**Background**

Builders of controlled rectifiers, soft starters and heater controls need a dual thyristor power module: two thyristors in series in one insulated package, bolted to a heat sink. It works indoors in a locked cabinet, with some dust and damp. We assemble power semiconductors by hand at benches and will make 20,000 a year.

**Goals**

- Serve 500 V, 50 Hz lines: block 1,400 V peaks, carry 450 A mean per thyristor and survive 13 kA for 10 ms, until the converter's fuse clears.
- Keep the silicon at 125 °C or less at full load, with the heat-sink face at 80 °C.
- Withstand many heating and cooling cycles a day for years.
- Isolate the circuit from the earthed sink: 2,500 V AC for one minute.
- Come off with hand tools; repair isn't needed.
- Sell at a middle price.

**Constraints**

- Base outline 124 x 60 mm, with M6 screws at 112 x 48 mm.
- Three M10 terminals, faces 50 mm above the sink, on the long centre line: AC at 70 mm and DC plus at 25 mm from the middle on one side, DC minus at 25 mm on the other. They take busbars up to 30 x 10 mm and 12 N m.
- At the DC minus end, two keyed plugs, 6 x 10 mm and 17 mm apart, each for two 2.8 x 0.8 mm tabs at 5 mm pitch. This end may stand at most 8 mm past the base.
- Height as delivered, without busbars: 70 mm at most. Mass: 1.8 kg at most.
- Outside clearance at least 8 mm and creepage at least 14 mm.
- No mould may need more than one slide.

---

**What the current and the heat ask**

A 500 V line peaks at 707 V, and a factor of two for transients gives the 1,400 V. The next chip class is 1,600 V. I buy a 42 mm chip rated 500 A mean and 15 kA for 10 ms, and size everything for 500 A.

Half-sine conduction makes that 500 x π/2 = 785 A rms in each DC terminal. The AC terminal carries both chips: 785 x √2 = 1,110 A. Each chip loses about 630 W and the copper about 40 W, so 1,300 W leaves through the base.

**Pressed, not soldered**

Soldering a chip to copper needs fewer pieces. But copper grows about 12 millionths per kelvin more than the chip, so over 100 K the rim of a 42 mm chip slides 21 x 0.0012 = 0.025 mm. The solder would take that in every load cycle. I clamp the chip dry, so that its faces can slide.

From the sink upwards, a stack is ceramic, lower strap, chip, 1 mm molybdenum cathode disc, upper strap, insulating carrier, thrust washer and springs.

**Two stacks under two terminals**

One tower with both chips would save a clamp. Its lower joints would then pass both losses: at an estimated 0.065 K/W, 1,260 W gives 82 K, and from 80 °C that is far too hot. Two stacks side by side each have their own way down. I put them 25 mm either side of the middle, straight under the DC terminals.

The AC terminal lies 8 mm outside the base, so the housing carries it on an overhang.

**Ceramic and base**

Alumina is the cheap insulator. At 25 W/m K, 1.5 mm of it over a 38 mm seat costs 630 x 0.0015 / (25 x 0.00113) = 33 K. Aluminium nitride at 170 W/m K costs 5 K, so I use that.

The ceramic is 47 mm across and overhangs its seat. A groove round the seat takes a plastic collar of the housing, which covers the copper under the rim. From the rim's top edge to the seat is 1.5 + 4.5 = 6 mm of surface, filled with gel. The price is a seat only 38 mm wide for the heat.

The base is copper, 9.5 mm thick. That holds M4 threads 7.5 mm deep and leaves 0.9 mm under the drilled holes. They need a flat-bottomed drill, as the usual point is 1.0 mm long and would break the greased face. A 15 mm base would add 124 x 60 x 5.5 mm of copper, 0.37 kg, and break the mass limit. The bar is sawn, milled, drilled, lapped on the chip side and nickel plated.

**Holding 11.7 kN on a chip**

The chip wants 10 to 12 MPa. Two nested disc springs, 40 mm across, give 2 x 5,850 = 11,700 N. On the cathode disc's 1,093 mm² that is 10.7 MPa.

A plate screwed straight on to the stack would lose its force as the parts settle. Here the plate stops on four ground spacers 20.85 mm long, which fix the travel at 0.75 mm. A height error of 0.07 mm then changes the force by about 9%. On the low side that leaves 9.7 MPa, too little, so the spacers must be picked to suit each stack's height.

Four M4 screws carry 2.9 kN each and are tightened to about 4.5 kN, so the plate stays seated. The plate is 5 mm of hardened 42CrMo4. Across its bore the mean bending stress is 5,850 x (21 - 12.7) / (29.6 x 5² / 6) = 390 MPa, too much for mild steel.

**Straps that are also terminals**

Each strap is one piece of 3 mm soft copper from contact pad to busbar, with no joint to heat up. They come from progressive dies. The pads are then ground to 2.7 mm, flat and parallel.

The AC strap lies under chip 1 and steps up 5.7 mm on to chip 2. Two bolted pieces would forgive height errors, but they add a joint in the narrow gap between the stacks. I keep it solid, grind the step to size and pick each cathode disc by thickness.

The straps stand upright until the lid is on, and are then folded over their nuts. The DC straps are notched at the fold, so that they bend there and strain the lid less. The AC strap isn't notched, because it carries the most current. Folding trials must show that lid and overhang stand this.

**Bolts sunk into the stacks**

A fixed stud must pass a 10 mm bar, washers of 2 and 2.5 mm and an 8.4 mm nut. It would stand 73 mm high. A bolt in a captive nut ends at 61.5 mm.

Without a busbar the 25 mm bolt reaches deep, so each nut pocket ends in a closed well. Over the stacks this well dips through a 16 mm bore in the pressure plate. With a 10 mm bar, 7.5 mm of the bolt is still in the nut.

**Gate contacts and plugs**

The gate is in the chip's centre. A silvered brass contact is pressed on it by a small spring: 3 N/mm x 2 mm = 6 N. Contact and spring sit in the PPS carrier, which also insulates the clamp steel from the live strap.

Sockets with their floor level with the base's end would stand 8.7 mm past it. I sink them into the housing, and they stand out 5.5 mm. The tabs are moulded into a small support that closes the sockets from inside. That keeps loose metal out of the large housing mould, whose single slide forms the sockets.

**Case and gel**

Housing, lid and support are flame-retardant PBT-GF30, injection moulded with 2 mm main walls and draft. Silicone sealant closes the joints. Silicone gel covers the stacks, clamps and leads up to 42 mm above the sink, 2.6 mm over the screw heads, with 2 mm left under the roof to swell. It keeps dust and dew off the live parts and insulates the narrow gaps.

Chips, disc springs, sleeving, clamp screws and the terminals' nuts, washers and bolts are bought.

**Order of assembly**

1. Bond the housing to the base, then slide in the tab support and seal it.
2. Lay in the ceramics with thermal compound, then the anode strap and capsule 2: chip and cathode disc in their silicone ring.
3. Add the AC strap, capsule 1, the cathode strap and sleeves on the DC legs.
4. Set the carriers, with gate contacts and soldered leads, and solder the leads to the tabs.
5. Add washers, springs, spacers and plates, and draw the screws down crosswise.
6. Seal the lid on over the upright straps, pour the gel through it and cure.
7. Drop in the nuts, fold the straps, and fit washers and bolts.

**Check against the brief**

- Voltage and surge: met by the chip's ratings of 1,600 V and 15 kA, against 1,400 V and 13 kA.
- Current: to be tested. The chip is rated for 500 A, but the straps run hard: 785 / 57 = 14 A/mm² at the DC folds and 1,110 / 75 = 15 at the AC fold. They rely on being short, between a cooled stack and a busbar. Their temperature is to be tested.
- Silicon temperature: to be tested. The estimate is 80 + 630 x 0.065 = 121 °C with poor joints. At 85 °C on the sink nothing is left.
- Load cycles: to be tested.
- Isolation: to be tested at 3,000 V. Only 1.1 mm of PPS lies between the gate lead and the clamp steel.
- Clearance and creepage: met, where 8 and 14 mm are asked. It is 18 mm between bare terminals, 15 mm with 30 mm bars, and over 18 mm from tabs to base.
- Base, terminals and plugs: met, on the given positions: 124 x 60 mm with holes at 112 x 48 mm, terminals at 70, 25 and 25 mm with faces at 50 mm, sockets 17 mm apart.
- Terminal torque: to be tested. Shared by six nut flats at a lever of 3.1 mm, 12 N m puts about 645 N on each, a mean of 17 MPa on the plastic.
- Gate end: met, 5.5 mm of 8. Height: met, 61.5 mm of 70. Mass: met, 1.55 kg of 1.8.
- Removal: met. Four M6 screws, three terminal bolts and two plugs.
- One slide at most: met. Only the housing's mould has one.
- Price: not costed. Pieces and bench time for 20,000 a year must be, before tools are ordered. Ground copper and aluminium nitride are the dear items.

Three weak spots remain. The solid AC link can tilt a stack if heights differ: about 15 N m is expected, while an edge unloads at 11,700 x 0.019 / 4 = 56 N m. The M4 threads work at about 70 MPa in soft copper, so they are tightened once and locked. They may still creep when hot and lose preload, which the load cycles must test; if they do, the base needs a silver-bearing copper. And the pressure is higher round the gate than at the rim, which needs a pressure-film test.

design.py (build123d, millimetres) builds the pieces and their assembly, and ends with product, the parts list, where each made piece names the folder of its shop programs. Its other words: bodies: what moves as one, the first standing still; joins: how the copies of a body hold; joints: a tree, each at 0 in the pose drawn; stops: copies that meet at the end of a range; springs: their two ends; order: each copy with the way it comes from, and how far; show: about six seconds of the product at work; stands: false if it is held, hung or bolted down; mounted: what a wall, door or bench holds; set: formed after fitting; comes_out: pulls right out; part_of: the larger machine; in_place: wound, tied or threaded where it sits; yearly: how many are made in a year; spec: the ratings, loads, sizes and flows of such a product; tools: tool points with their payload; harnesses: wires and cables with their ends, holds and runs, cut to length.

FILE: design.py
"""Dual thyristor power module, 1600 V 500 A: two pressure-contact stacks on an insulated copper base."""
from math import copysign, radians, tan

from build123d import *


# Baseplate: "module 60" outline, for M6 screws
BASE_L, BASE_W, BASE_T = 124, 60, 9.5
BASE_CORNER, BASE_EDGE = 1, 0.4
FIX_X, FIX_Y, FIX_D = 112, 48, 6.5
ISLAND_D, MOAT_D, MOAT_H = 38, 50.2, 1.6  # a groove round each stack's seat
CHANNEL_W, CHANNEL_L = 5, 15  # where the two grooves meet

# Case
WALL, DRAFT, CORE_DRAFT, PLAY, WIDE_PLAY = 2, 1, 0.5, 0.2, 0.5
SCALLOP, SCALLOP_R = 12, 6
SEAM_Z, LID_Z, LID_CHAMFER = 39, 46, 4
LIP_T, LIP_H, LIP_GAP = 1, 1.5, 6.5
FLOOR_T, ROOT_R, POST_D, POST_BORE, WEB_W = 1.1, 0.7, 9, 6.7, 6
COLLAR_D, COLLAR_T, WINDOW_D = 49.5, 1, 47.5
RIB_T, GUIDE_L, CURB_H = 1.5, 5, 1.2
GROOVE_IN, GROOVE_W, GROOVE_H = 1.4, 1, 0.5  # for the sealant
OVERHANG_X, OVERHANG_W, OVERHANG_TIP_Z, OVERHANG_SLOPE = -82.5, 27, 30.5, 20
RIDGE_L, RIDGE_Z, RIDGE_DROP = 8, 48, 1.5
SEAT_W, SEAT_END = 23, 14.5
SHROUD_X, SHROUD_W, SHROUD_Z, SHROUD_H = 67.5, 29, 38, 13.5
SOCKET_W, SOCKET_H, SOCKET_PITCH, KEY_D = 6, 10, 17, 1.8

# Power terminals: M10, for lugs M10 or bar ends 25 and 30
STACK_X, AC_X, TERMINAL_Z = 25, -70, 50
STRAP_W, STRAP_T, BEND_R, STRAP_CORNER, STRAP_HOLE = 25, 3, 3, 1.2, 11
DC_LEG, AC_LEG = 26, 33.5  # from the stack's axis to the far face of the upright leg
DC_TIP, AC_TIP = 16, 12  # from the bolt to the strap's end
NOTCH_W, NOTCH_DEPTH, AC_END_W, AC_END_L = 5, 3, 26.5, 20
AC_LEG_W, AC_WIDE_Z, AC_SHOULDER = 30, 36, 2  # the AC leg carries both chips' current
LINK_X, LINK_ANGLE, RAMP_X = 24.5, 50, 22  # from the axis of stack 1
PAD_T, LAND, RUN_OUT = 2.7, 21.2, 23  # pads as ground, and how far from their middles, inside and outside a bend
SLEEVE_T, SLEEVE_Z, SLEEVE_L = 0.5, 24, 18.5
BOLT_D, BOLT_L, BOLT_PITCH, HEX_AF, HEAD_H, HEAD_FACE = 10, 25, 1.5, 16, 6.4, 14.5
RECESS_D, RECESS_W, RECESS_H = 8, 1.4, 4
BOLT_TURNS, LOCK_TURNS = (37, 38, 31), (150, -90, 150)
WASHER_D, WASHER_BORE, WASHER_T = 20, 10.5, 2
LOCK_D, LOCK_BORE, LOCK_T, LOCK_RISE = 16, 10.2, 2.5, 0.6
NUT_H, POCKET_H, WELL_H, CUP_T = 8.4, 8.7, 18, 1.4
BAR_T = 10  # thickest busbar

# Stacks
CERAMIC_D, CERAMIC_T = 47, 1.5
CHIP_D, CHIP_T, CHIP_BEVEL = 42, 2, 0.3  # 0.5 of silicon alloyed to its molybdenum anode
CATHODE_D, CATHODE_T, GATE_HOLE = 38, 1, 7.2
RING_D, RING_W, RING_LIP, RING_GRIP, LEAD_IN, SKIRT_H, ARCH_H = 47.4, 44.6, 0.7, 0.2, 0.3, 1.5, 1.3
CARRIER_D, CARRIER_BORE, CARRIER_T, CARRIER_RELIEF = 43.2, 40.4, 2.5, 1.8
TOWER_H, NOSE_H, GATE_BORE, LEAD_GROOVE = 7.8, 3.4, 4.3, 1.4
LUG_W, LUG_T, LUG_R, LUG_ANGLE = 3, 1.5, 26.5, 35.5
CONTACT_D, CONTACT_L, CONTACT_HEAD_D, CONTACT_HEAD_H, CONTACT_EDGE = 2, 5, 4, 1.5, 0.3
BUSH_D, BUSH_H, GLUE_GAP = 4.9, 2, 0.1
SPRING_D, SPRING_WIRE, SPRING_FITTED, SPRING_FREE = 3.7, 0.5, 5.5, 7.5
THRUST_BORE, THRUST_T = 9, 3.8
# Two nested springs DIN 2093 A 40, each flattened by 0.6 of its 0.9; plate and base bow 0.15, which is drawn in the cone
DISC_D, DISC_BORE, DISC_T, DISC_CONE, CLAMP_N = 40, 20.4, 2.25, 0.15, 11700
PLATE_W, PLATE_T, PLATE_BORE, EAR_W = 41, 5, 16, 7.6
SCREW_X, SCREW_Y, SCREW_D, SCREW_L, SCREW_HOLE = 19, 21, 4, 32, 4.5
SPACER_D, SPACER_WALL = 6, 0.8
TAP_DRILL, TAP_DEPTH, DRILL_DEPTH = 3.3, 7.5, 8.6
GEL_Z, FILL_D, FILL_Y, LEAD_Y = 42, 4, 16, -26.5

# Signal tabs: IEC 61210, 2.8 x 0.8, standing 7.5 free of their support
TAB_W, TAB_T, TAB_L, TAB_PITCH = 2.8, 0.8, 7.5, 5
TAB_TAIL, SHOULDER_W, SHOULDER_L, TAB_ROOT, TAB_EYE = 4.5, 4.6, 1.2, 2, 1.2
TAB_X, SUPPORT_X, SUPPORT_W = 56.8, 56, 30.4

# Levels and places that follow
SLOPE = tan(radians(DRAFT))
END_W = BASE_W - 2 * SCALLOP
SEAT_Z = TERMINAL_Z - STRAP_T
SOCKET_Z = SHROUD_Z - SHROUD_H / 2
LOWER_Z = BASE_T + CERAMIC_T
CHIP_Z = LOWER_Z + PAD_T
CATHODE_Z = CHIP_Z + CHIP_T
UPPER_Z = CATHODE_Z + CATHODE_T
CARRIER_Z = UPPER_Z + PAD_T
THRUST_Z = CARRIER_Z + CARRIER_T
DISCS_Z = THRUST_Z + THRUST_T
PLATE_Z = DISCS_Z + 2 * DISC_T + DISC_CONE
SPACER_L = PLATE_Z - BASE_T
SPRING_Z = CATHODE_Z + CONTACT_L
COLLAR_Z = BASE_T - MOAT_H + PLAY
LINK_RISE = UPPER_Z - LOWER_Z
LINK_RUN = LINK_RISE / tan(radians(LINK_ANGLE))
DC_FOOT = [(0, 0), (STRAP_T / 2 - DC_LEG, 0)]  # corners of a strap's middle line, from its pad to its upright leg
AC_FOOT = [(2 * STACK_X, LINK_RISE), (LINK_X + LINK_RUN / 2, LINK_RISE), (LINK_X - LINK_RUN / 2, 0),
           (-RAMP_X, 0), (STRAP_T / 2 - AC_LEG, AC_LEG - STRAP_T / 2 - RAMP_X)]
HEAD_Z = TERMINAL_Z + WASHER_T + LOCK_T + LOCK_RISE
BACKING_X = SUPPORT_X - 1.5 * PLAY - RIB_T / 2  # curb and rib behind the tab support
TERMINALS = (AC_X, -STACK_X, STACK_X)
STACKS = [(-STACK_X, 0), (STACK_X, 0)]
DC_SIDES = [Location((STACK_X, 0)), Location((-STACK_X, 0), 180)]  # +y points to the strap's leg
SCREWS = [(x + i * SCREW_X, j * SCREW_Y) for x, _ in STACKS for i, j in ((-1, -1), (-1, 1), (1, 1), (1, -1))]
TABS = [(i * SOCKET_PITCH / 2, SOCKET_Z + j * TAB_PITCH / 2) for i in (-1, 1) for j in (-1, 1)]  # G1, K1, G2, K2
TAB_HOLES = (TAB_W / 2 - TAB_TAIL, TAB_ROOT + TAB_L - TAB_W / 2)  # solder eye, and detent for the plug
UP = (Align.CENTER, Align.CENTER, Align.MIN)


def level(z):
    return Plane.XY.offset(z)


def drafted(part, amount, angle=DRAFT, mode=Mode.ADD):
    """Extrudes the part's last sketch either way, narrowing by a mould's draft."""
    plane = part.pending_face_planes[0]
    for prism in extrude(amount=amount, mode=Mode.PRIVATE).solids():
        sides = prism.faces().sort_by(Axis(plane.origin, plane.z_dir))[1:-1]
        add(prism.draft(sides, plane, copysign(angle, amount)), mode=mode)


def plan(inset=0):
    """The case's outline, with a scallop round each fixing screw."""
    with BuildSketch() as outline:
        Rectangle(BASE_L - 2 * inset, BASE_W - 2 * inset)
        with GridLocations(BASE_L, BASE_W, 2, 2):
            RectangleRounded(2 * (SCALLOP + inset), 2 * (SCALLOP + inset), SCALLOP_R + inset, mode=Mode.SUBTRACT)
    return outline.sketch


def disc(d, t, bore=0):
    with BuildPart() as part:
        Cylinder(d / 2, t, align=UP)
        if bore:
            Hole(bore / 2)
    return part.part


def nut_pocket():
    """Room for a terminal's nut, and a blind well for the bolt's tip"""
    with BuildPart() as pocket:
        with BuildSketch(level(SEAT_Z)):
            RegularPolygon(HEX_AF / 2 + PLAY, 6, major_radius=False, rotation=30)
        drafted(pocket, -POCKET_H, CORE_DRAFT)
        with BuildSketch(level(SEAT_Z)):
            Circle(STRAP_HOLE / 2)
        drafted(pocket, -WELL_H, CORE_DRAFT)
    return pocket.part


def nut_cup(roof_z, wall):
    """The plastic round a nut's pocket and well, hanging from a roof"""
    with BuildPart() as cup:
        with BuildSketch(level(roof_z)):
            RegularPolygon(HEX_AF / 2 + PLAY + wall, 6, major_radius=False, rotation=30)
        drafted(cup, SEAT_Z - POCKET_H - WALL - roof_z)
        with BuildSketch(level(roof_z)):
            Circle(STRAP_HOLE / 2 + CUP_T)
        drafted(cup, SEAT_Z - WELL_H - CUP_T - roof_z, CORE_DRAFT)
        fillet(cup.edges().sort_by(Axis.Z)[0], CUP_T)
    return cup.part


def room():
    """The inside of the housing."""
    with BuildPart() as inside:
        with BuildSketch(level(SEAM_Z)):
            add(plan(WALL))
        drafted(inside, BASE_T + FLOOR_T - SEAM_Z)
        fillet(inside.edges().filter_by_position(Axis.Z, 0, SEAM_Z - WALL), ROOT_R)
    return inside.part


def ridge_notch():
    """The lid's opening for the overhang and the AC strap."""
    with BuildPart() as notch:
        with BuildSketch(level(SEAM_Z - LIP_H)), Locations((STRAP_T + WIDE_PLAY - STACK_X - AC_LEG, 0)):
            Rectangle(RIDGE_L, OVERHANG_W + 2 * PLAY, align=(Align.MAX, Align.CENTER))
        drafted(notch, RIDGE_Z - SEAM_Z + LIP_H, CORE_DRAFT)
    return notch.part


def make_baseplate():
    with BuildPart() as base:
        with BuildSketch():
            RectangleRounded(BASE_L, BASE_W, BASE_CORNER)
        extrude(amount=BASE_T)
        chamfer(base.edges().filter_by(Plane.XY), BASE_EDGE)
        with Locations(level(BASE_T)):
            with GridLocations(FIX_X, FIX_Y, 2, 2):
                CounterSinkHole(FIX_D / 2, FIX_D / 2 + BASE_EDGE, counter_sink_angle=90)
            with Locations(*SCREWS):  # blind M4 threads
                CounterBoreHole(TAP_DRILL / 2, SCREW_D / 2, TAP_DEPTH, DRILL_DEPTH)
        with BuildSketch(level(BASE_T)):  # grooves for the housing's collars
            with Locations(*STACKS):
                Circle(MOAT_D / 2)
                Circle(ISLAND_D / 2, mode=Mode.SUBTRACT)
            SlotCenterToCenter(CHANNEL_L, CHANNEL_W, rotation=90)
        extrude(amount=-MOAT_H, mode=Mode.SUBTRACT)
    return base.part


def make_housing():
    height, inner_x = SEAM_Z - BASE_T, BASE_L / 2 - WALL
    reach = -OVERHANG_X - inner_x
    root_z = OVERHANG_TIP_Z - reach * tan(radians(OVERHANG_SLOPE))
    with BuildPart() as housing:
        # Overhang for the AC terminal
        for z in (SEAT_Z, root_z):
            with BuildSketch(level(SEAM_Z)), Locations((OVERHANG_X + reach / 2, 0)):
                Rectangle(reach, OVERHANG_W)
            drafted(housing, z - SEAM_Z, CORE_DRAFT)
        chamfer(housing.edges().group_by(Axis.Z)[-1].sort_by(Axis.X)[-1], 0.4 * BEND_R)
        split(bisect_by=Plane((OVERHANG_X, 0, OVERHANG_TIP_Z)).rotated((0, OVERHANG_SLOPE, 0)))
        with BuildSketch(level(root_z)), Locations((OVERHANG_X + reach / 2, 0)):  # cored from below
            Rectangle(reach - 2 * WALL, OVERHANG_W - 2 * WALL)
        drafted(housing, SEAT_Z - WALL - root_z, CORE_DRAFT, mode=Mode.SUBTRACT)
        with Locations((AC_X, 0)):
            add(nut_cup(SEAT_Z - WALL, CUP_T))
        with BuildSketch(level(SEAT_Z - WALL)), Locations((AC_X, 0)):  # webs tie the nut's cup to the walls
            Rectangle(2 * WALL, OVERHANG_W - WALL)
            Rectangle(AC_X - OVERHANG_X - WALL / 2, STRAP_HOLE + WALL, align=(Align.MAX, Align.CENTER))
        drafted(housing, -POCKET_H)
        # Block for the gate sockets
        with BuildSketch(level(SHROUD_Z)), Locations(((SHROUD_X + inner_x) / 2, 0)):
            Rectangle(SHROUD_X - inner_x, SHROUD_W)
        drafted(housing, -SHROUD_H, CORE_DRAFT)
        with BuildSketch(level(SHROUD_Z - SHROUD_H)), Locations(((SHROUD_X + inner_x) / 2, 0)):  # cored from below
            Rectangle(SHROUD_X - inner_x - 2 * WALL, SOCKET_PITCH - SOCKET_W - 2 * WALL)
        drafted(housing, SHROUD_H - WALL, mode=Mode.SUBTRACT)
        # Walls and floor
        with BuildSketch(level(SEAM_Z)):
            add(plan())
        drafted(housing, -height)
        add(room(), mode=Mode.SUBTRACT)
        with BuildSketch(level(BASE_T)):
            add(plan(GROOVE_IN))
            add(plan(GROOVE_IN + GROOVE_W), mode=Mode.SUBTRACT)
        extrude(amount=GROOVE_H, mode=Mode.SUBTRACT)
        # Collars centre the housing on the base, and cover the base under the ceramics' rims
        with BuildSketch(level(COLLAR_Z)):
            with Locations(*STACKS):
                Circle(COLLAR_D / 2)
            Rectangle(CHANNEL_W, CHANNEL_L)
        extrude(amount=BASE_T - COLLAR_Z)
        for z, d in ((COLLAR_Z, ISLAND_D + 2 * PLAY), (COLLAR_Z + COLLAR_T, WINDOW_D)):
            with Locations(level(z)), Locations(*STACKS):
                Cylinder(d / 2, LOWER_Z - z, align=UP, mode=Mode.SUBTRACT)
        # Posts centre the stacks and sleeve the spacers; the pressure plates hold the housing down by them
        with BuildSketch(level(BASE_T + GROOVE_H)), Locations(*SCREWS):
            Circle(POST_D / 2)
        drafted(housing, SPACER_L - GROOVE_H, CORE_DRAFT)
        with BuildSketch(level(BASE_T + GROOVE_H)):
            with GridLocations(2 * (STACK_X + SCREW_X) + WEB_W, 2 * SCREW_Y + WALL, 2, 2):
                Rectangle(WEB_W, WEB_W)
            add(plan(WALL / 2), mode=Mode.INTERSECT)
        drafted(housing, SPACER_L - GROOVE_H, CORE_DRAFT)
        with BuildSketch(level(PLATE_Z)), Locations(*SCREWS):
            Circle(POST_BORE / 2)
        drafted(housing, -SPACER_L, CORE_DRAFT, mode=Mode.SUBTRACT)
        # Guides keep the DC straps' legs in line with the lid's slots
        with BuildSketch(level(BASE_T + FLOOR_T)), Locations(*DC_SIDES), Locations((0, (BASE_W - GUIDE_L - WALL) / 2)):
            with GridLocations(STRAP_W + WIDE_PLAY + RIB_T, 0, 2, 1):
                Rectangle(RIB_T, GUIDE_L)
        drafted(housing, SLEEVE_Z - BASE_T - FLOOR_T, CORE_DRAFT)
        # Curb behind the tab support's foot
        with BuildSketch(level(BASE_T + FLOOR_T)), Locations((BACKING_X, 0)):
            Rectangle(RIB_T, SOCKET_PITCH + SOCKET_W)
        drafted(housing, CURB_H)
        # Keyed gate sockets
        with BuildSketch(Plane.YZ.offset(SHROUD_X)), Locations((0, SOCKET_Z)), GridLocations(SOCKET_PITCH, 0, 2, 1):
            Rectangle(SOCKET_W, SOCKET_H)
        drafted(housing, TAB_X - SHROUD_X, CORE_DRAFT, mode=Mode.SUBTRACT)
        with BuildSketch(Plane.YZ.offset(SHROUD_X)), Locations((0, SOCKET_Z + TAB_PITCH / 2)):
            with GridLocations(SOCKET_PITCH - SOCKET_W, 0, 2, 1):
                Circle(KEY_D / 2)
        drafted(housing, TAB_X - SHROUD_X, CORE_DRAFT, mode=Mode.SUBTRACT)
        with Locations((AC_X, 0)):
            add(nut_pocket(), mode=Mode.SUBTRACT)
    return housing.part


def make_lid():
    fold_y, roof_z = DC_LEG - STRAP_T - BEND_R, LID_Z - WALL
    with BuildPart() as lid:
        with BuildSketch(level(SEAM_Z)):
            add(plan())
        drafted(lid, LID_Z - SEAM_Z)
        chamfer(lid.edges().group_by(Axis.Z)[-1], LID_CHAMFER)
        # Ridge round the AC strap
        with BuildSketch(level(SEAM_Z)), Locations(((RIDGE_L - BASE_L) / 2, 0)):
            Rectangle(RIDGE_L, END_W)
        drafted(lid, RIDGE_Z - SEAM_Z)
        crest = lid.faces().sort_by(Axis.Z)[-1]
        chamfer(crest.edges().filter_by(Axis.X), LID_CHAMFER, RIDGE_DROP, reference=crest)
        # Seats under the two DC straps
        with BuildSketch(level(LID_Z)), Locations(*DC_SIDES), Locations((0, (fold_y - SEAT_END) / 2)):
            Rectangle(SEAT_W, fold_y + SEAT_END)
        drafted(lid, SEAT_Z - LID_Z)
        # Lip and hollow underside
        with BuildSketch(level(SEAM_Z)):
            add(plan(WALL + PLAY))
        drafted(lid, -LIP_H)
        with BuildSketch(level(SEAM_Z - LIP_H)):
            add(plan(WALL + PLAY + LIP_T))
        drafted(lid, roof_z - SEAM_Z + LIP_H, mode=Mode.SUBTRACT)
        chamfer(lid.faces().filter_by(Plane.XY).sort_by_distance((0, 0, roof_z))[0].edges(), LIP_T)
        with Locations(*STACKS):
            add(nut_cup(roof_z, WALL))
            add(nut_pocket(), mode=Mode.SUBTRACT)
        with BuildSketch(level(SEAT_Z)), Locations(*DC_SIDES), Locations((0, FILL_Y)):  # filler and vent for the gel
            Circle(FILL_D / 2)
        drafted(lid, roof_z - SEAT_Z, mode=Mode.SUBTRACT)
        with BuildSketch(level(SEAM_Z)):  # room for the clamp screws' heads
            with GridLocations(2 * (STACK_X + SCREW_X), 2 * SCREW_Y, 2, 2):
                Rectangle(3 * LIP_GAP, LIP_GAP)
            add(plan(WALL), mode=Mode.INTERSECT)
        extrude(amount=LIP_H, both=True, mode=Mode.SUBTRACT)
        # The lip steps back behind the tab support's top
        with Locations((SUPPORT_X - WIDE_PLAY, 0, SEAM_Z)):
            Box(SCALLOP, END_W, LIP_H, align=(Align.MIN, Align.CENTER, Align.MAX), mode=Mode.SUBTRACT)
        with BuildSketch(level(roof_z)), Locations((BACKING_X, 0)):
            Rectangle(RIB_T, SUPPORT_W)
        drafted(lid, SEAM_Z - LIP_H - roof_z, CORE_DRAFT)
        # Slots for the three straps
        with BuildSketch(level(LID_Z)), Locations(*DC_SIDES), Locations((0, DC_LEG + WIDE_PLAY)):
            Rectangle(OVERHANG_W, STRAP_T + 3 * WIDE_PLAY, align=(Align.CENTER, Align.MAX))  # wider on the inside of the fold
        drafted(lid, -LID_CHAMFER, CORE_DRAFT, mode=Mode.SUBTRACT)
        add(ridge_notch(), mode=Mode.SUBTRACT)
    return lid.part


def pad_stock(below=RUN_OUT, above=LAND):
    """What is ground off a contact pad after bending, to leave it flat and parallel within 0.01"""
    with BuildPart() as stock:
        for z, reach in ((-WIDE_PLAY, below), (PAD_T, above)):
            with Locations(level(z)):
                Box(2 * reach, 2 * RUN_OUT, WIDE_PLAY, align=UP)
    return stock.part


def band(corners, width, corner):
    """Strip bent along these corners, with a chamfered end."""
    end, way = corners[-1], corners[-1] - corners[-2]
    with BuildPart() as part:
        with BuildLine():
            if len(corners) > 2:
                FilletPolyline(corners, radius=BEND_R + STRAP_T / 2)
            else:
                Line(corners)
        with BuildSketch(Plane(end, x_dir=(0, 1, 0), z_dir=way)):
            Rectangle(width, STRAP_T)
        sweep()
        chamfer(part.edges().group_by(Axis(end, way))[-1].sort_by(SortBy.LENGTH)[:2], corner)
    return part.part


def strap(foot, foot_z, pad_d, bolt_x, tip, folded, heavy=False):
    """A terminal: round contact pad, upright leg toward -x, and an end that is folded over its nut once the lid is on."""
    radius, foot = BEND_R + STRAP_T / 2, [Vector(x, 0, z + PAD_T / 2) for x, z in foot]
    knee = Vector(foot[-1].X, 0, TERMINAL_Z - foot_z - STRAP_T / 2)
    way = Vector(1 if bolt_x > knee.X else -1, 0, 0)
    fold = Plane(knee + (way - Vector(0, 0, 1)) * radius, x_dir=(0, 1, 0), z_dir=Vector(0, 0, 1) - way)
    hole = Plane((bolt_x, 0, knee.Z))
    if not folded:
        allowance = radians(90) * radius
        fold = Plane(knee + (0, 0, allowance / 2 - radius), x_dir=(0, 1, 0), z_dir=(1, 0, 0))
        hole = Plane(knee + (0, 0, abs(bolt_x - knee.X) + allowance - 2 * radius), z_dir=(1, 0, 0))
        way = Vector(0, 0, 1)
    end = hole.origin + way * tip
    with BuildPart() as part:
        add(band([*foot, *([knee] if folded else []), end], STRAP_W, STRAP_CORNER))
        with Locations(level(PAD_T / 2)):
            Cylinder(pad_d / 2, STRAP_T)
        if heavy:  # wide leg, wide end, and no notch at the fold
            add(band([Vector(0, 0, PAD_T / 2), *foot[-2:], Vector(knee.X, 0, AC_WIDE_Z - foot_z)], AC_LEG_W, AC_SHOULDER))
            add(band([end - way * AC_END_L, end], AC_END_W, STRAP_CORNER))
        elif folded:  # the notches fan out round the fold
            for r in (BEND_R / 2, 2 * STRAP_T):
                with BuildSketch(fold.offset(r)), Locations((STRAP_W / 2, 0)):
                    Ellipse(NOTCH_DEPTH, r * tan(NOTCH_W / 2 / radius))
            mirror(loft(mode=Mode.SUBTRACT), Plane.XZ, mode=Mode.SUBTRACT)
        else:
            with BuildSketch(fold), GridLocations(STRAP_W, 0, 2, 1):
                Ellipse(NOTCH_DEPTH, NOTCH_W / 2)
            extrude(amount=STRAP_T, both=True, mode=Mode.SUBTRACT)
        with Locations(hole):
            Cylinder(STRAP_HOLE / 2, STRAP_T, mode=Mode.SUBTRACT)
        add(pad_stock(), mode=Mode.SUBTRACT)
    return part.part


def make_ac_strap(folded=True):
    """Lies under chip 1, and steps up on to chip 2; the step is ground to size within 0.01"""
    with BuildPart() as part:
        add(strap(AC_FOOT, LOWER_Z, CHIP_D, AC_X + STACK_X, AC_TIP, folded, heavy=True))
        with Locations((2 * STACK_X, 0, LINK_RISE)):
            add(pad_stock(LAND, RUN_OUT), mode=Mode.SUBTRACT)
            Cylinder(CATHODE_D / 2, PAD_T, align=UP)
            Hole(GATE_HOLE / 2)
    return part.part


def make_cathode_strap(folded=True):
    with BuildPart() as part:
        add(strap(DC_FOOT, UPPER_Z, CATHODE_D, 0, DC_TIP, folded))
        Cylinder(GATE_HOLE / 2, PAD_T, align=UP, mode=Mode.SUBTRACT)
    return part.part


def make_anode_strap(folded=True):
    return strap(DC_FOOT, LOWER_Z, CHIP_D, 0, DC_TIP, folded)


def make_leg_sleeve():
    """Stretched over a DC strap's leg, where it passes the earthed clamp"""
    with BuildPart() as sleeve:
        with BuildSketch():
            RectangleRounded(STRAP_W + 2 * SLEEVE_T, STRAP_T + 2 * SLEEVE_T, SLEEVE_T)
            Rectangle(STRAP_W, STRAP_T, mode=Mode.SUBTRACT)
        extrude(amount=SLEEVE_L)
    return sleeve.part


def make_insulating_disc():
    return disc(CERAMIC_D, CERAMIC_T)


def make_cathode_disc():
    return disc(CATHODE_D, CATHODE_T, GATE_HOLE)


def make_thyristor_chip():
    with BuildPart() as chip:  # gate side up; the bevelled edge spreads the field
        Cylinder(CHIP_D / 2, CHIP_T, align=UP)
        chamfer(chip.edges().sort_by(Axis.Z)[-1], CHIP_BEVEL)
    return chip.part


def make_locating_ring():
    """Grips chip and cathode disc as one capsule; its corners stand between the posts, its skirt centres the lower pad."""
    with BuildPart() as ring:
        with BuildSketch(level(-SKIRT_H)):
            Circle(RING_D / 2)
            Rectangle(RING_W, RING_W, mode=Mode.INTERSECT)
            Circle((CATHODE_D - RING_GRIP) / 2, mode=Mode.SUBTRACT)
        extrude(amount=SKIRT_H + CHIP_T + RING_LIP)
        with Locations(level(-SKIRT_H)):
            Cylinder((CHIP_D - RING_GRIP) / 2, SKIRT_H + CHIP_T, align=UP, mode=Mode.SUBTRACT)
            rims = ring.edges().group_by(Axis.Z)
            chamfer(rims[0] + rims[-1], LEAD_IN)
            Box(RING_D, AC_LEG_W + 2 * WIDE_PLAY, SKIRT_H + ARCH_H, align=UP, mode=Mode.SUBTRACT)  # over the strap's bends
    return ring.part


def make_lead_carrier():
    """An insulating cup that guides thrust washer and disc springs; its chamfer clears the strap's bend."""
    with BuildPart() as carrier:
        with BuildSketch(level(CARRIER_T)):
            Circle(CARRIER_D / 2)
        drafted(carrier, -CARRIER_T)
        chamfer(carrier.edges().sort_by(Axis.Z)[0], CARRIER_RELIEF)
        with BuildSketch(level(CARRIER_T)), PolarLocations(CARRIER_D / 2, 2, -LUG_ANGLE, 2 * LUG_ANGLE, endpoint=True):
            SlotCenterToCenter(2 * LUG_R - CARRIER_D, LUG_W)  # lugs key it between two posts
        drafted(carrier, -LUG_T)
        with BuildSketch(level(CARRIER_T)):
            Circle(CARRIER_D / 2)
            Circle(CARRIER_BORE / 2, mode=Mode.SUBTRACT)
        drafted(carrier, PLATE_Z - THRUST_Z - WIDE_PLAY, CORE_DRAFT)
        for height in (TOWER_H, -NOSE_H):  # tower for the gate spring, and nose that centres it on the chip
            with BuildSketch():
                Circle((GATE_HOLE - PLAY) / 2)
            drafted(carrier, height, CORE_DRAFT)
        fillet(carrier.edges().filter_by_position(Axis.Z, CARRIER_T - PLAY, CARRIER_T + PLAY).sort_by_distance((0, 0, 0))[0], ROOT_R)
        for d, depth in ((GATE_BORE, NOSE_H + SPRING_Z + SPRING_FITTED - CARRIER_Z), (BUSH_D + GLUE_GAP, BUSH_H)):
            with BuildSketch(level(-NOSE_H)):
                Circle(d / 2)
            drafted(carrier, depth, CORE_DRAFT, mode=Mode.SUBTRACT)
        with BuildSketch(level(-NOSE_H)):  # way out for the gate lead
            Rectangle(CARRIER_D, LEAD_GROOVE + PLAY, align=(Align.MIN, Align.CENTER))
        drafted(carrier, NOSE_H + LEAD_GROOVE, mode=Mode.SUBTRACT)
    return carrier.part


def make_gate_contact():
    """Its tip stands on the gate; the spring bears on its head."""
    with BuildPart() as contact:
        with Locations(level(CONTACT_L - CONTACT_HEAD_H)):
            Cylinder(CONTACT_HEAD_D / 2, CONTACT_HEAD_H, align=UP)
        fillet(contact.edges().filter_by(GeomType.CIRCLE), CONTACT_EDGE)
        Cylinder(CONTACT_D / 2, CONTACT_L, align=UP)
        fillet(contact.edges().sort_by(Axis.Z)[0], CONTACT_EDGE)
    return contact.part


def make_gate_bush():
    """Bonded in the carrier's nose, it guides the contact and keeps it and its spring from dropping out"""
    return disc(BUSH_D, BUSH_H, CONTACT_D + 1.5 * PLAY)


def make_gate_spring():
    return disc(SPRING_D, SPRING_FITTED, SPRING_D - 2 * SPRING_WIRE)


def make_thrust_washer():
    return disc(DISC_D, THRUST_T, THRUST_BORE)


def make_disc_spring():
    with BuildPart() as spring:
        with BuildSketch(Plane.XZ):
            Polygon((DISC_D / 2, 0), (DISC_D / 2, DISC_T), (DISC_BORE / 2, DISC_T + DISC_CONE), (DISC_BORE / 2, DISC_CONE), align=None)
        revolve(axis=Axis.Z)
    return spring.part


def make_pressure_plate():
    with BuildPart() as plate:
        with BuildSketch():
            Rectangle(2 * SCREW_X, PLATE_W)
            with GridLocations(2 * SCREW_X, 0, 2, 1):
                SlotCenterToCenter(2 * SCREW_Y, EAR_W, rotation=90)
            offset(amount=PLATE_T / 2)
            offset(amount=-PLATE_T / 2)
        extrude(amount=PLATE_T)
        Hole(PLATE_BORE / 2)
        with GridLocations(2 * SCREW_X, 2 * SCREW_Y, 2, 2):
            Hole(SCREW_HOLE / 2)
    return plate.part


def make_spacer():
    """The pressure plate is screwed down on four, which set it level and fix the springs' travel"""
    return disc(SPACER_D, SPACER_L, SPACER_D - 2 * SPACER_WALL)


def make_tab_support():
    """Moulded round the tabs' shoulders. It shuts the gate sockets from inside; its face leans with the end wall."""
    foot_z, top_z = BASE_T + FLOOR_T, SEAM_Z - WIDE_PLAY
    with BuildPart() as support:
        with BuildSketch(Plane.YZ), Locations((0, (foot_z + top_z) / 2 - SOCKET_Z)):
            Rectangle(SUPPORT_W, top_z - foot_z)
        drafted(support, 2 * WALL, CORE_DRAFT)
        split(bisect_by=Plane((BASE_L / 2 - WALL - SUPPORT_X, 0, SEAM_Z - SOCKET_Z), z_dir=(-1, 0, SLOPE)))
        chamfer(support.faces().sort_by(Axis.X)[-1].edges(), ROOT_R)
        with BuildSketch(Plane.YZ.offset(2 * WALL)), GridLocations(SOCKET_PITCH, 0, 2, 1):  # the sockets' floors
            Rectangle(SOCKET_W + KEY_D, SOCKET_H + PLAY)
        drafted(support, TAB_X + TAB_ROOT - SUPPORT_X - 2 * WALL, mode=Mode.SUBTRACT)
        add(tab_inserts(), mode=Mode.SUBTRACT)
    return support.part


def make_signal_tab():
    with BuildPart() as tab:
        with BuildSketch() as outline:
            with Locations((-TAB_TAIL, 0)):
                Rectangle(TAB_TAIL + TAB_ROOT + TAB_L, TAB_W, align=(Align.MIN, Align.CENTER))
            chamfer(outline.vertices(), TAB_T / 2)
            Rectangle(SHOULDER_L, SHOULDER_W, align=(Align.MIN, Align.CENTER))
            with Locations(*[(x, 0) for x in TAB_HOLES]):
                Circle(TAB_EYE / 2, mode=Mode.SUBTRACT)
        extrude(amount=TAB_T)
    return tab.part


def tab_inserts():
    """The four tabs as they lie in their support."""
    tab = make_signal_tab()
    return [SUPPORT_PLACE.inverse() * at * tab for at in TAB_PLACES]


def hexagon(height, face_d):
    """A bolt head or nut, chamfered at 30 degrees."""
    with BuildPart() as part:
        with BuildSketch():
            RegularPolygon(HEX_AF / 2, 6, major_radius=False)
        extrude(amount=height)
        with BuildSketch(Plane.XZ):
            foot, face, rim = (HEX_AF - PLAY) / 2, face_d / 2, 0.6 * HEX_AF
            low, high = ((rim - r) * tan(radians(30)) for r in (foot, face))
            Polygon((0, 0), (foot, 0), (rim, low), (rim, height - high), (face, height), (0, height), align=None)
        revolve(axis=Axis.Z, mode=Mode.INTERSECT)
    return part.part


def make_terminal_bolt():
    with BuildPart() as bolt:
        with Locations(level(-BOLT_L)):
            Cylinder(BOLT_D / 2, BOLT_L, align=UP)
        chamfer(bolt.edges().sort_by(Axis.Z)[0], BOLT_PITCH / 2)
        add(hexagon(HEAD_H, HEAD_FACE))
        with BuildSketch(Plane.XZ, Plane.YZ), Locations((0, HEAD_H - RECESS_H / 2)):  # cross recess
            Trapezoid(RECESS_D, RECESS_H, 55, rotation=180)
        extrude(amount=RECESS_W / 2, both=True, mode=Mode.SUBTRACT)
        with BuildSketch(level(HEAD_H)):
            RegularPolygon(RECESS_D / 3, 4)
        drafted(bolt, -RECESS_H, 15, mode=Mode.SUBTRACT)
    return bolt.part


def make_terminal_nut():
    with BuildPart() as nut:
        add(hexagon(NUT_H, HEX_AF - PLAY))
        Hole(BOLT_D / 2)
    return nut.part


def make_flat_washer():
    return disc(WASHER_D, WASHER_T, WASHER_BORE)


def make_spring_washer():
    """DIN 7980: 5 high when free, here pressed nearly flat."""
    radius, turns = (LOCK_D + LOCK_BORE) / 4, 0.98
    with BuildPart() as washer:
        with BuildLine():
            Helix(LOCK_RISE / turns, LOCK_RISE, radius, center=(0, 0, LOCK_T / 2))
        with BuildSketch(Plane.XZ), Locations((radius, LOCK_T / 2)):
            RectangleRounded((LOCK_D - LOCK_BORE) / 2, LOCK_T, LOCK_T / 5)
        sweep(is_frenet=True)
    return washer.part


def make_clamp_screw():
    """ISO 4762 M4, class 12.9."""
    head_d, head_h, edge, key = 7, 4, 0.4, 3
    with BuildPart() as screw:
        Cylinder(head_d / 2, head_h, align=UP)
        chamfer(screw.edges().sort_by(Axis.Z)[-1], edge)
        with Locations(level(-SCREW_L)):
            Cylinder(SCREW_D / 2, SCREW_L, align=UP)
        with BuildSketch(level(head_h)):
            RegularPolygon(key / 2, 6, major_radius=False)
        extrude(amount=-head_h / 2, mode=Mode.SUBTRACT)
    return screw.part


def on_stacks(z, piece):
    return [Location((x, y, z)) * piece for x, y in STACKS]


def on_terminals(z, piece, turns=(0, 0, 0)):
    return [Location((x, 0, z), turn) * piece for x, turn in zip(TERMINALS, turns)]


AC_PLACE = Location((-STACK_X, 0, LOWER_Z))
CATHODE_PLACE = Location((-STACK_X, 0, UPPER_Z), 90)
ANODE_PLACE = Location((STACK_X, 0, LOWER_Z), -90)
RING_PLACES = [Location((-STACK_X, 0, CHIP_Z)), Location((STACK_X, 0, CHIP_Z), 90)]
SLEEVE_PLACES = [side * Location((0, DC_LEG - STRAP_T / 2, SLEEVE_Z)) for side in DC_SIDES]
SPACER_PLACES = [Location((x, y, BASE_T)) for x, y in SCREWS]
SUPPORT_PLACE = Location((SUPPORT_X, 0, SOCKET_Z))
SCREW_PLACES = [Location((x, y, PLATE_Z + PLATE_T)) for x, y in SCREWS]
TAB_PLACES = [Location((TAB_X, y, z - TAB_T / 2)) for y, z in TABS]


def make_gel():
    """Fills the closed case to a level well above the screw heads, and leaves room to swell under the roof"""
    # Under vacuum it also fills the slits under the ceramics' rims, round the springs and in the posts, which are drawn empty
    screw, tab, ring, sleeve = make_clamp_screw(), make_signal_tab(), make_locating_ring(), make_leg_sleeve()
    stack = [(BASE_T, make_insulating_disc()), (CHIP_Z, disc(CATHODE_D, UPPER_Z - CHIP_Z)), (CHIP_Z, make_thyristor_chip()),
             (CARRIER_Z, make_lead_carrier()), (UPPER_Z, disc(GATE_HOLE, THRUST_Z - UPPER_Z)), (THRUST_Z, make_thrust_washer()),
             (THRUST_Z, disc(PLATE_W - PLAY, PLATE_Z - THRUST_Z, DISC_BORE)), (PLATE_Z, make_pressure_plate())]
    wetted = [[at * screw for at in SCREW_PLACES], [at * tab for at in TAB_PLACES], *(on_stacks(z, layer) for z, layer in stack),
              [at * ring for at in RING_PLACES], make_housing(), make_lid(), SUPPORT_PLACE * make_tab_support(),
              AC_PLACE * make_ac_strap(), CATHODE_PLACE * make_cathode_strap(), ANODE_PLACE * make_anode_strap(),
              [at * sleeve for at in SLEEVE_PLACES]]
    with BuildPart() as gel:
        add(room())
        split(bisect_by=level(SEAM_Z - LIP_H), keep=Keep.BOTTOM)
        with BuildSketch(level(SEAM_Z - LIP_H)):
            add(plan(WALL + PLAY + LIP_T / 2))
        extrude(amount=GEL_Z - SEAM_Z + LIP_H)
        for piece in wetted:
            add(piece, mode=Mode.SUBTRACT)
    return gel.solids().sort_by(SortBy.VOLUME)[-1]


if __name__ == "__main__":
    screw, tab, ring, disc_spring = make_clamp_screw(), make_signal_tab(), make_locating_ring(), Rotation(180, 0, 0) * make_disc_spring()
    sleeve, spacer = make_leg_sleeve(), make_spacer()
    assembly = Compound(children=[
        Location() * make_baseplate(),  # Baseplate-1
        Location() * make_housing(),  # Housing-1
        Location() * make_lid(),  # Lid-1
        AC_PLACE * make_ac_strap(),  # AC strap-1
        CATHODE_PLACE * make_cathode_strap(),  # Cathode strap-1
        ANODE_PLACE * make_anode_strap(),  # Anode strap-1
        *[at * sleeve for at in SLEEVE_PLACES],  # Leg sleeve
        *on_stacks(BASE_T, make_insulating_disc()),  # Insulating disc
        *on_stacks(CHIP_Z, make_thyristor_chip()),  # Thyristor chip
        *on_stacks(CATHODE_Z, make_cathode_disc()),  # Cathode disc
        *[at * ring for at in RING_PLACES],  # Locating ring
        *on_stacks(CARRIER_Z, make_lead_carrier()),  # Lead carrier
        *on_stacks(CATHODE_Z, make_gate_contact()),  # Gate contact
        *on_stacks(CARRIER_Z - NOSE_H, make_gate_bush()),  # Gate bush
        *on_stacks(SPRING_Z, make_gate_spring()),  # Gate spring
        *on_stacks(THRUST_Z, make_thrust_washer()),  # Thrust washer
        *on_stacks(PLATE_Z - DISC_T, disc_spring),  # Disc spring
        *on_stacks(PLATE_Z, disc_spring),  # Disc spring
        *[at * spacer for at in SPACER_PLACES],  # Spacer
        *on_stacks(PLATE_Z, make_pressure_plate()),  # Pressure plate
        *[at * screw for at in SCREW_PLACES],  # Clamp screw
        SUPPORT_PLACE * make_tab_support(),  # Tab support-1
        *[at * tab for at in TAB_PLACES],  # Signal tab
        Location() * make_gel(),  # Gel-1
        *on_terminals(SEAT_Z - NUT_H, make_terminal_nut(), (30, 30, 30)),  # Terminal nut
        *on_terminals(TERMINAL_Z, make_flat_washer()),  # Flat washer
        *on_terminals(TERMINAL_Z + WASHER_T, make_spring_washer(), LOCK_TURNS),  # Spring washer
        *on_terminals(HEAD_Z, make_terminal_bolt(), BOLT_TURNS),  # Terminal bolt
    ])


def leads(n):
    """Gate and auxiliary cathode lead of chip n; those of chip 1 pass stack 2 on the side away from its strap's leg"""
    x, lead_z, pad = STACKS[n - 1][0], CARRIER_Z + LEAD_GROOVE / 2, ("Cathode strap-1", "AC strap-1")[n - 1]
    # The inner ends are soldered on the bench, before contact and strap go in
    ends = {"gate": {"on": f"Gate contact-{n}", "by": "solder", "at": [x + CONTACT_HEAD_D / 2, 0, lead_z], "out": [1, 0, 0]},
            "cathode": {"on": pad, "after": pad, "by": "solder", "at": [x + CATHODE_D / 2, 0, UPPER_Z + PAD_T / 2], "out": [1, 0, 0]}}
    for name, tab in (("G", 2 * n - 1), ("K", 2 * n)):
        y, z = TABS[tab - 1]
        ends[name] = {"on": f"Signal tab-{tab}", "by": "solder", "at": [TAB_X + TAB_HOLES[0], y - TAB_W / 2, z], "out": [0, -1, 0]}
    groove_end = [x + CARRIER_D / 2, 0, lead_z]
    if n == 1:
        holds = {"fork": {"at": [1, -7, DISCS_Z], "along": [0.5, -1, 0]},
                 "dab": {"by": "glue", "on": "Housing-1", "after": "@gate 1", "at": [STACK_X, LEAD_Y, DISCS_Z], "along": [1, 0, 0]},
                 "split": {"at": [45, -14, DISCS_Z], "along": [1, 0.3, 0]}}
        runs = [["gate", 31, groove_end, "fork"], ["cathode", 14, "fork"],
                {"via": ["fork", 34, [9.5, -17, DISCS_Z], "dab", 26, [40.5, -17, DISCS_Z], "split"], "cover": "twisted"},
                ["split", 12, "G"], ["split", 16, [52, -14, DISCS_Z + 2], "K"]]
    else:
        holds = {"fork": {"at": [52, 0, THRUST_Z + 1], "along": [0, 0, 1]}}
        runs = [["gate", 26, groove_end, "fork"], ["cathode", 9, "fork"], ["fork", 10, "G"], ["fork", 15, "K"]]
    return {"name": f"Leads {n}", "after": "@gate 2", "ends": ends, "holds": holds, "runs": runs,
            "wires": [[f"G{n}", "G.1", "gate.1", "AWG24 PTFE yellow", 0.2], [f"K{n}", "K.1", "cathode.1", "AWG24 PTFE red", 0.2]]}


def copies(name, count=2):
    return [f"{name}-{n + 1}" for n in range(count)]


def put(*names, way=(0, 0, 1), travel=90):
    return {"put": names, "from": way, "travel": travel}


def capsule(n):
    """Built on the bench. The cathode disc is picked from lapped grades 0.02 apart, so that the height suits the AC strap's step."""
    inside = [put(f"Thyristor chip-{n}", way=(0, 0, -1), travel=10), put(f"Cathode disc-{n}", travel=10)]
    return {"group": f"capsule {n}", "steps": [{"put": [f"Locating ring-{n}"]}, *inside]}


def gate_unit(n):
    inside = [put(f"{name}-{n}", way=(0, 0, -1), travel=20) for name in ("Gate spring", "Gate contact", "Gate bush")]
    return {"group": f"gate {n}", "steps": [{"put": [f"Lead carrier-{n}"]}, *inside]}


CASE, BLACK = "PBT-GF30 V0", "#34343b plastic"
OPEN = 360 * BAR_T / BOLT_PITCH  # degrees that a bolt backs out to take a busbar
product = {
    "name": "Dual thyristor power module",
    "yearly": 20000,
    "pieces": {
        "Baseplate": {"folder": "baseplate", "material": "copper ETP", "finish": "nickel"},
        "Housing": {"folder": "housing", "material": CASE, "finish": BLACK},
        "Lid": {"folder": "lid", "material": CASE, "finish": BLACK},
        "AC strap": {"folder": "ac_strap", "material": "copper ETP", "finish": "nickel", "set": True},
        "Cathode strap": {"folder": "cathode_strap", "material": "copper ETP", "finish": "nickel", "set": True},
        "Anode strap": {"folder": "anode_strap", "material": "copper ETP", "finish": "nickel", "set": True},
        "Insulating disc": {"folder": "insulating_disc", "material": "ceramic AlN", "finish": "light grey ceramic"},
        "Cathode disc": {"folder": "cathode_disc", "material": "molybdenum", "finish": "molybdenum"},
        "Locating ring": {"folder": "locating_ring", "material": "silicone", "finish": "red rubber"},
        "Lead carrier": {"folder": "lead_carrier", "material": "PPS-GF40", "finish": "brown plastic"},
        "Gate contact": {"folder": "gate_contact", "material": "brass C260", "finish": "silver"},
        "Gate bush": {"folder": "gate_bush", "material": "PPS-GF40", "finish": "brown plastic"},
        "Gate spring": {"folder": "gate_spring", "material": "stainless steel 304", "finish": "stainless steel"},
        "Thrust washer": {"folder": "thrust_washer", "material": "alloy steel 42CrMo4", "finish": "blackened steel"},
        "Pressure plate": {"folder": "pressure_plate", "material": "alloy steel 42CrMo4", "finish": "zinc steel"},
        "Spacer": {"folder": "spacer", "material": "mild steel S235", "finish": "zinc steel"},
        "Tab support": {"folder": "tab_support", "material": CASE, "finish": BLACK},
        "Signal tab": {"folder": "signal_tab", "material": "brass C260", "finish": "tin"},
        "Gel": {"folder": "gel", "material": "silicone gel", "finish": "clear"},
        "Thyristor chip": {"bought": "thyristor chip 42 mm, alloyed to its molybdenum anode, centre gate, 1600 V 500 A, 630 W loss",
                           "material": "silicon", "finish": "grey", "grams": 23},
        "Disc spring": {"bought": "disc spring 40 x 20.4 x 2.25, 3.15 high when free, 5850 N as fitted", "material": "spring steel 51CrV4", "finish": "phosphated, dark grey", "grams": 16.4},
        "Leg sleeve": {"bought": "silicone insulating sleeving 16 x 0.5, 7 kV", "material": "silicone", "finish": "white rubber", "grams": 0.6},
        "Clamp screw": {"bought": f"ISO4762 M{SCREW_D}x{SCREW_L}"},
        "Terminal nut": {"bought": "ISO4032 M10"},
        "Flat washer": {"bought": "ISO7089 M10", "finish": "nickel"},
        "Spring washer": {"bought": "split spring washer M10, 10.2 x 16 x 2.5, 5 high when free", "material": "spring steel", "finish": "nickel", "grams": 2},
        "Terminal bolt": {"bought": f"cross-recessed hexagon bolt M{BOLT_D}x{BOLT_L}", "material": "steel", "finish": "nickel", "grams": 25,
                          "threads": [{"male": True, "d": BOLT_D, "pitch": BOLT_PITCH, "from": [0, 0, 0], "to": [0, 0, -BOLT_L]}]},
    },
    "bodies": {"module": ["Baseplate-1"], **{f"bolt {n}": [f"Terminal bolt-{n}"] for n in (1, 2, 3)}},
    "joins": [["Housing-1", "Baseplate-1", "glue"], ["Lid-1", "Housing-1", "glue"], ["Tab support-1", "Housing-1", "glue"], ["Gel-1", "Housing-1", "glue"],
              *[[name, "Baseplate-1", "glue"] for name in copies("Clamp screw", 8)],  # threadlocker, good to 180 C
              *[[f"Gate bush-{n}", f"Lead carrier-{n}", "glue"] for n in (1, 2)],  # heat-cured epoxy
              *[[f"Locating ring-{n}", f"{name}-{n}", "press"] for n in (1, 2) for name in ("Thyristor chip", "Cathode disc")],
              ["Leg sleeve-1", "Anode strap-1", "press"], ["Leg sleeve-2", "Cathode strap-1", "press"],
              *[["Tab support-1", name, "overmould"] for name in copies("Signal tab", 4)]],
    "joints": [{"name": f"terminal {n}", "type": "screw", "on": "module", "moves": f"bolt {n}", "at": [x, 0, HEAD_Z], "axis": [0, 0, 1],
                "pitch": BOLT_PITCH, "range": [0, 360 * (SEAT_Z - HEAD_Z + BOLT_L + BOLT_PITCH) / BOLT_PITCH], "comes_out": True} for n, x in enumerate(TERMINALS, 1)],
    "stops": [{"joint": f"terminal {n}", "at": 0, "between": [f"Terminal bolt-{n}", f"Spring washer-{n}"]} for n in (1, 2, 3)],
    # The gate springs are set once, as the stacks close
    "springs": [{"copy": f"Gate spring-{n}", "from": ["module", [x, y, SPRING_Z]], "to": ["module", [x, y, SPRING_Z + SPRING_FITTED]]}
                for n, (x, y) in enumerate(STACKS, 1)],
    "order": [
        {"put": ["Baseplate-1"]}, put("Housing-1"),
        {"group": "tabs", "steps": [{"put": copies("Signal tab", 4)}, put("Tab support-1", way=(-1, 0, 0), travel=20)]},  # moulded round them, not slid on
        {"put": ["@tabs"], "path": [[0, 0, CURB_H + PLAY], [-TAB_L, 0, 0], [0, 0, 90]]},
        put(*copies("Insulating disc")),  # with thermal compound on both faces, a film too thin to draw
        put("Anode strap-1"), capsule(2), put("@capsule 2"), put("AC strap-1"), capsule(1), put("@capsule 1"), put("Cathode strap-1"),
        put(*copies("Leg sleeve")), gate_unit(1), put("@gate 1"), gate_unit(2), put("@gate 2"),
        put(*copies("Thrust washer")), put("Disc spring-1", "Disc spring-2"), put("Disc spring-3", "Disc spring-4"), put(*copies("Spacer", 8)),
        put(*copies("Pressure plate")), put(*copies("Clamp screw", 8)),  # drawn down crosswise on to the spacers, then to 3 N m
        put("Lid-1"), {"put": ["Gel-1"], "in_place": "poured"},  # the lid is sealed on over the upright straps, and the gel goes in through it
        put(*copies("Terminal nut", 3)),  # then the straps are folded over them, which has no step of its own
        *[put(*copies(name, 3)) for name in ("Flat washer", "Spring washer", "Terminal bolt")],
    ],
    "harnesses": [leads(1), leads(2)],
    "show": [{"move": {f"terminal {n}": turn}, "seconds": 1} for turn in (OPEN, 0) for n in (1, 2, 3)],
    "stands": False,
    "mounted": ["Baseplate-1"],
    "part_of": "thyristor converter",
    "spec": {"size": [SHROUD_X - OVERHANG_X, BASE_W, HEAD_Z + HEAD_H], "grams": 1550,
             "mates": [["Baseplate-1", "module 60"], *[[name, "M10"] for name in copies("Terminal nut", 3)],
                       *[[name, "tab 2.8 x 0.8"] for name in copies("Signal tab", 4)]],
             "loads": [*[{"on": name, "newtons": CLAMP_N, "way": [0, 0, 1]} for name in copies("Pressure plate")],
                       *[{"joint": f"terminal {n}", "newton_metres": 12} for n in (1, 2, 3)]],
             "swap": {"pull": [0, 0, 1], "grip": "Housing-1", "release": "four M6 screws, three terminal bolts, two gate plugs", "live": False, "tools": True},
             # Peak blocking volts, mean amps of each chip, surge for 10 ms; chips lose 2 x 630 W, straps 40 W; fuse and earth are the converter's
             "volts": 1600, "amps": 500, "hz": 50, "ka": 15, "watts_lost": 1300, "cooling": "baseplate on a heat sink", "ip": 0},
}
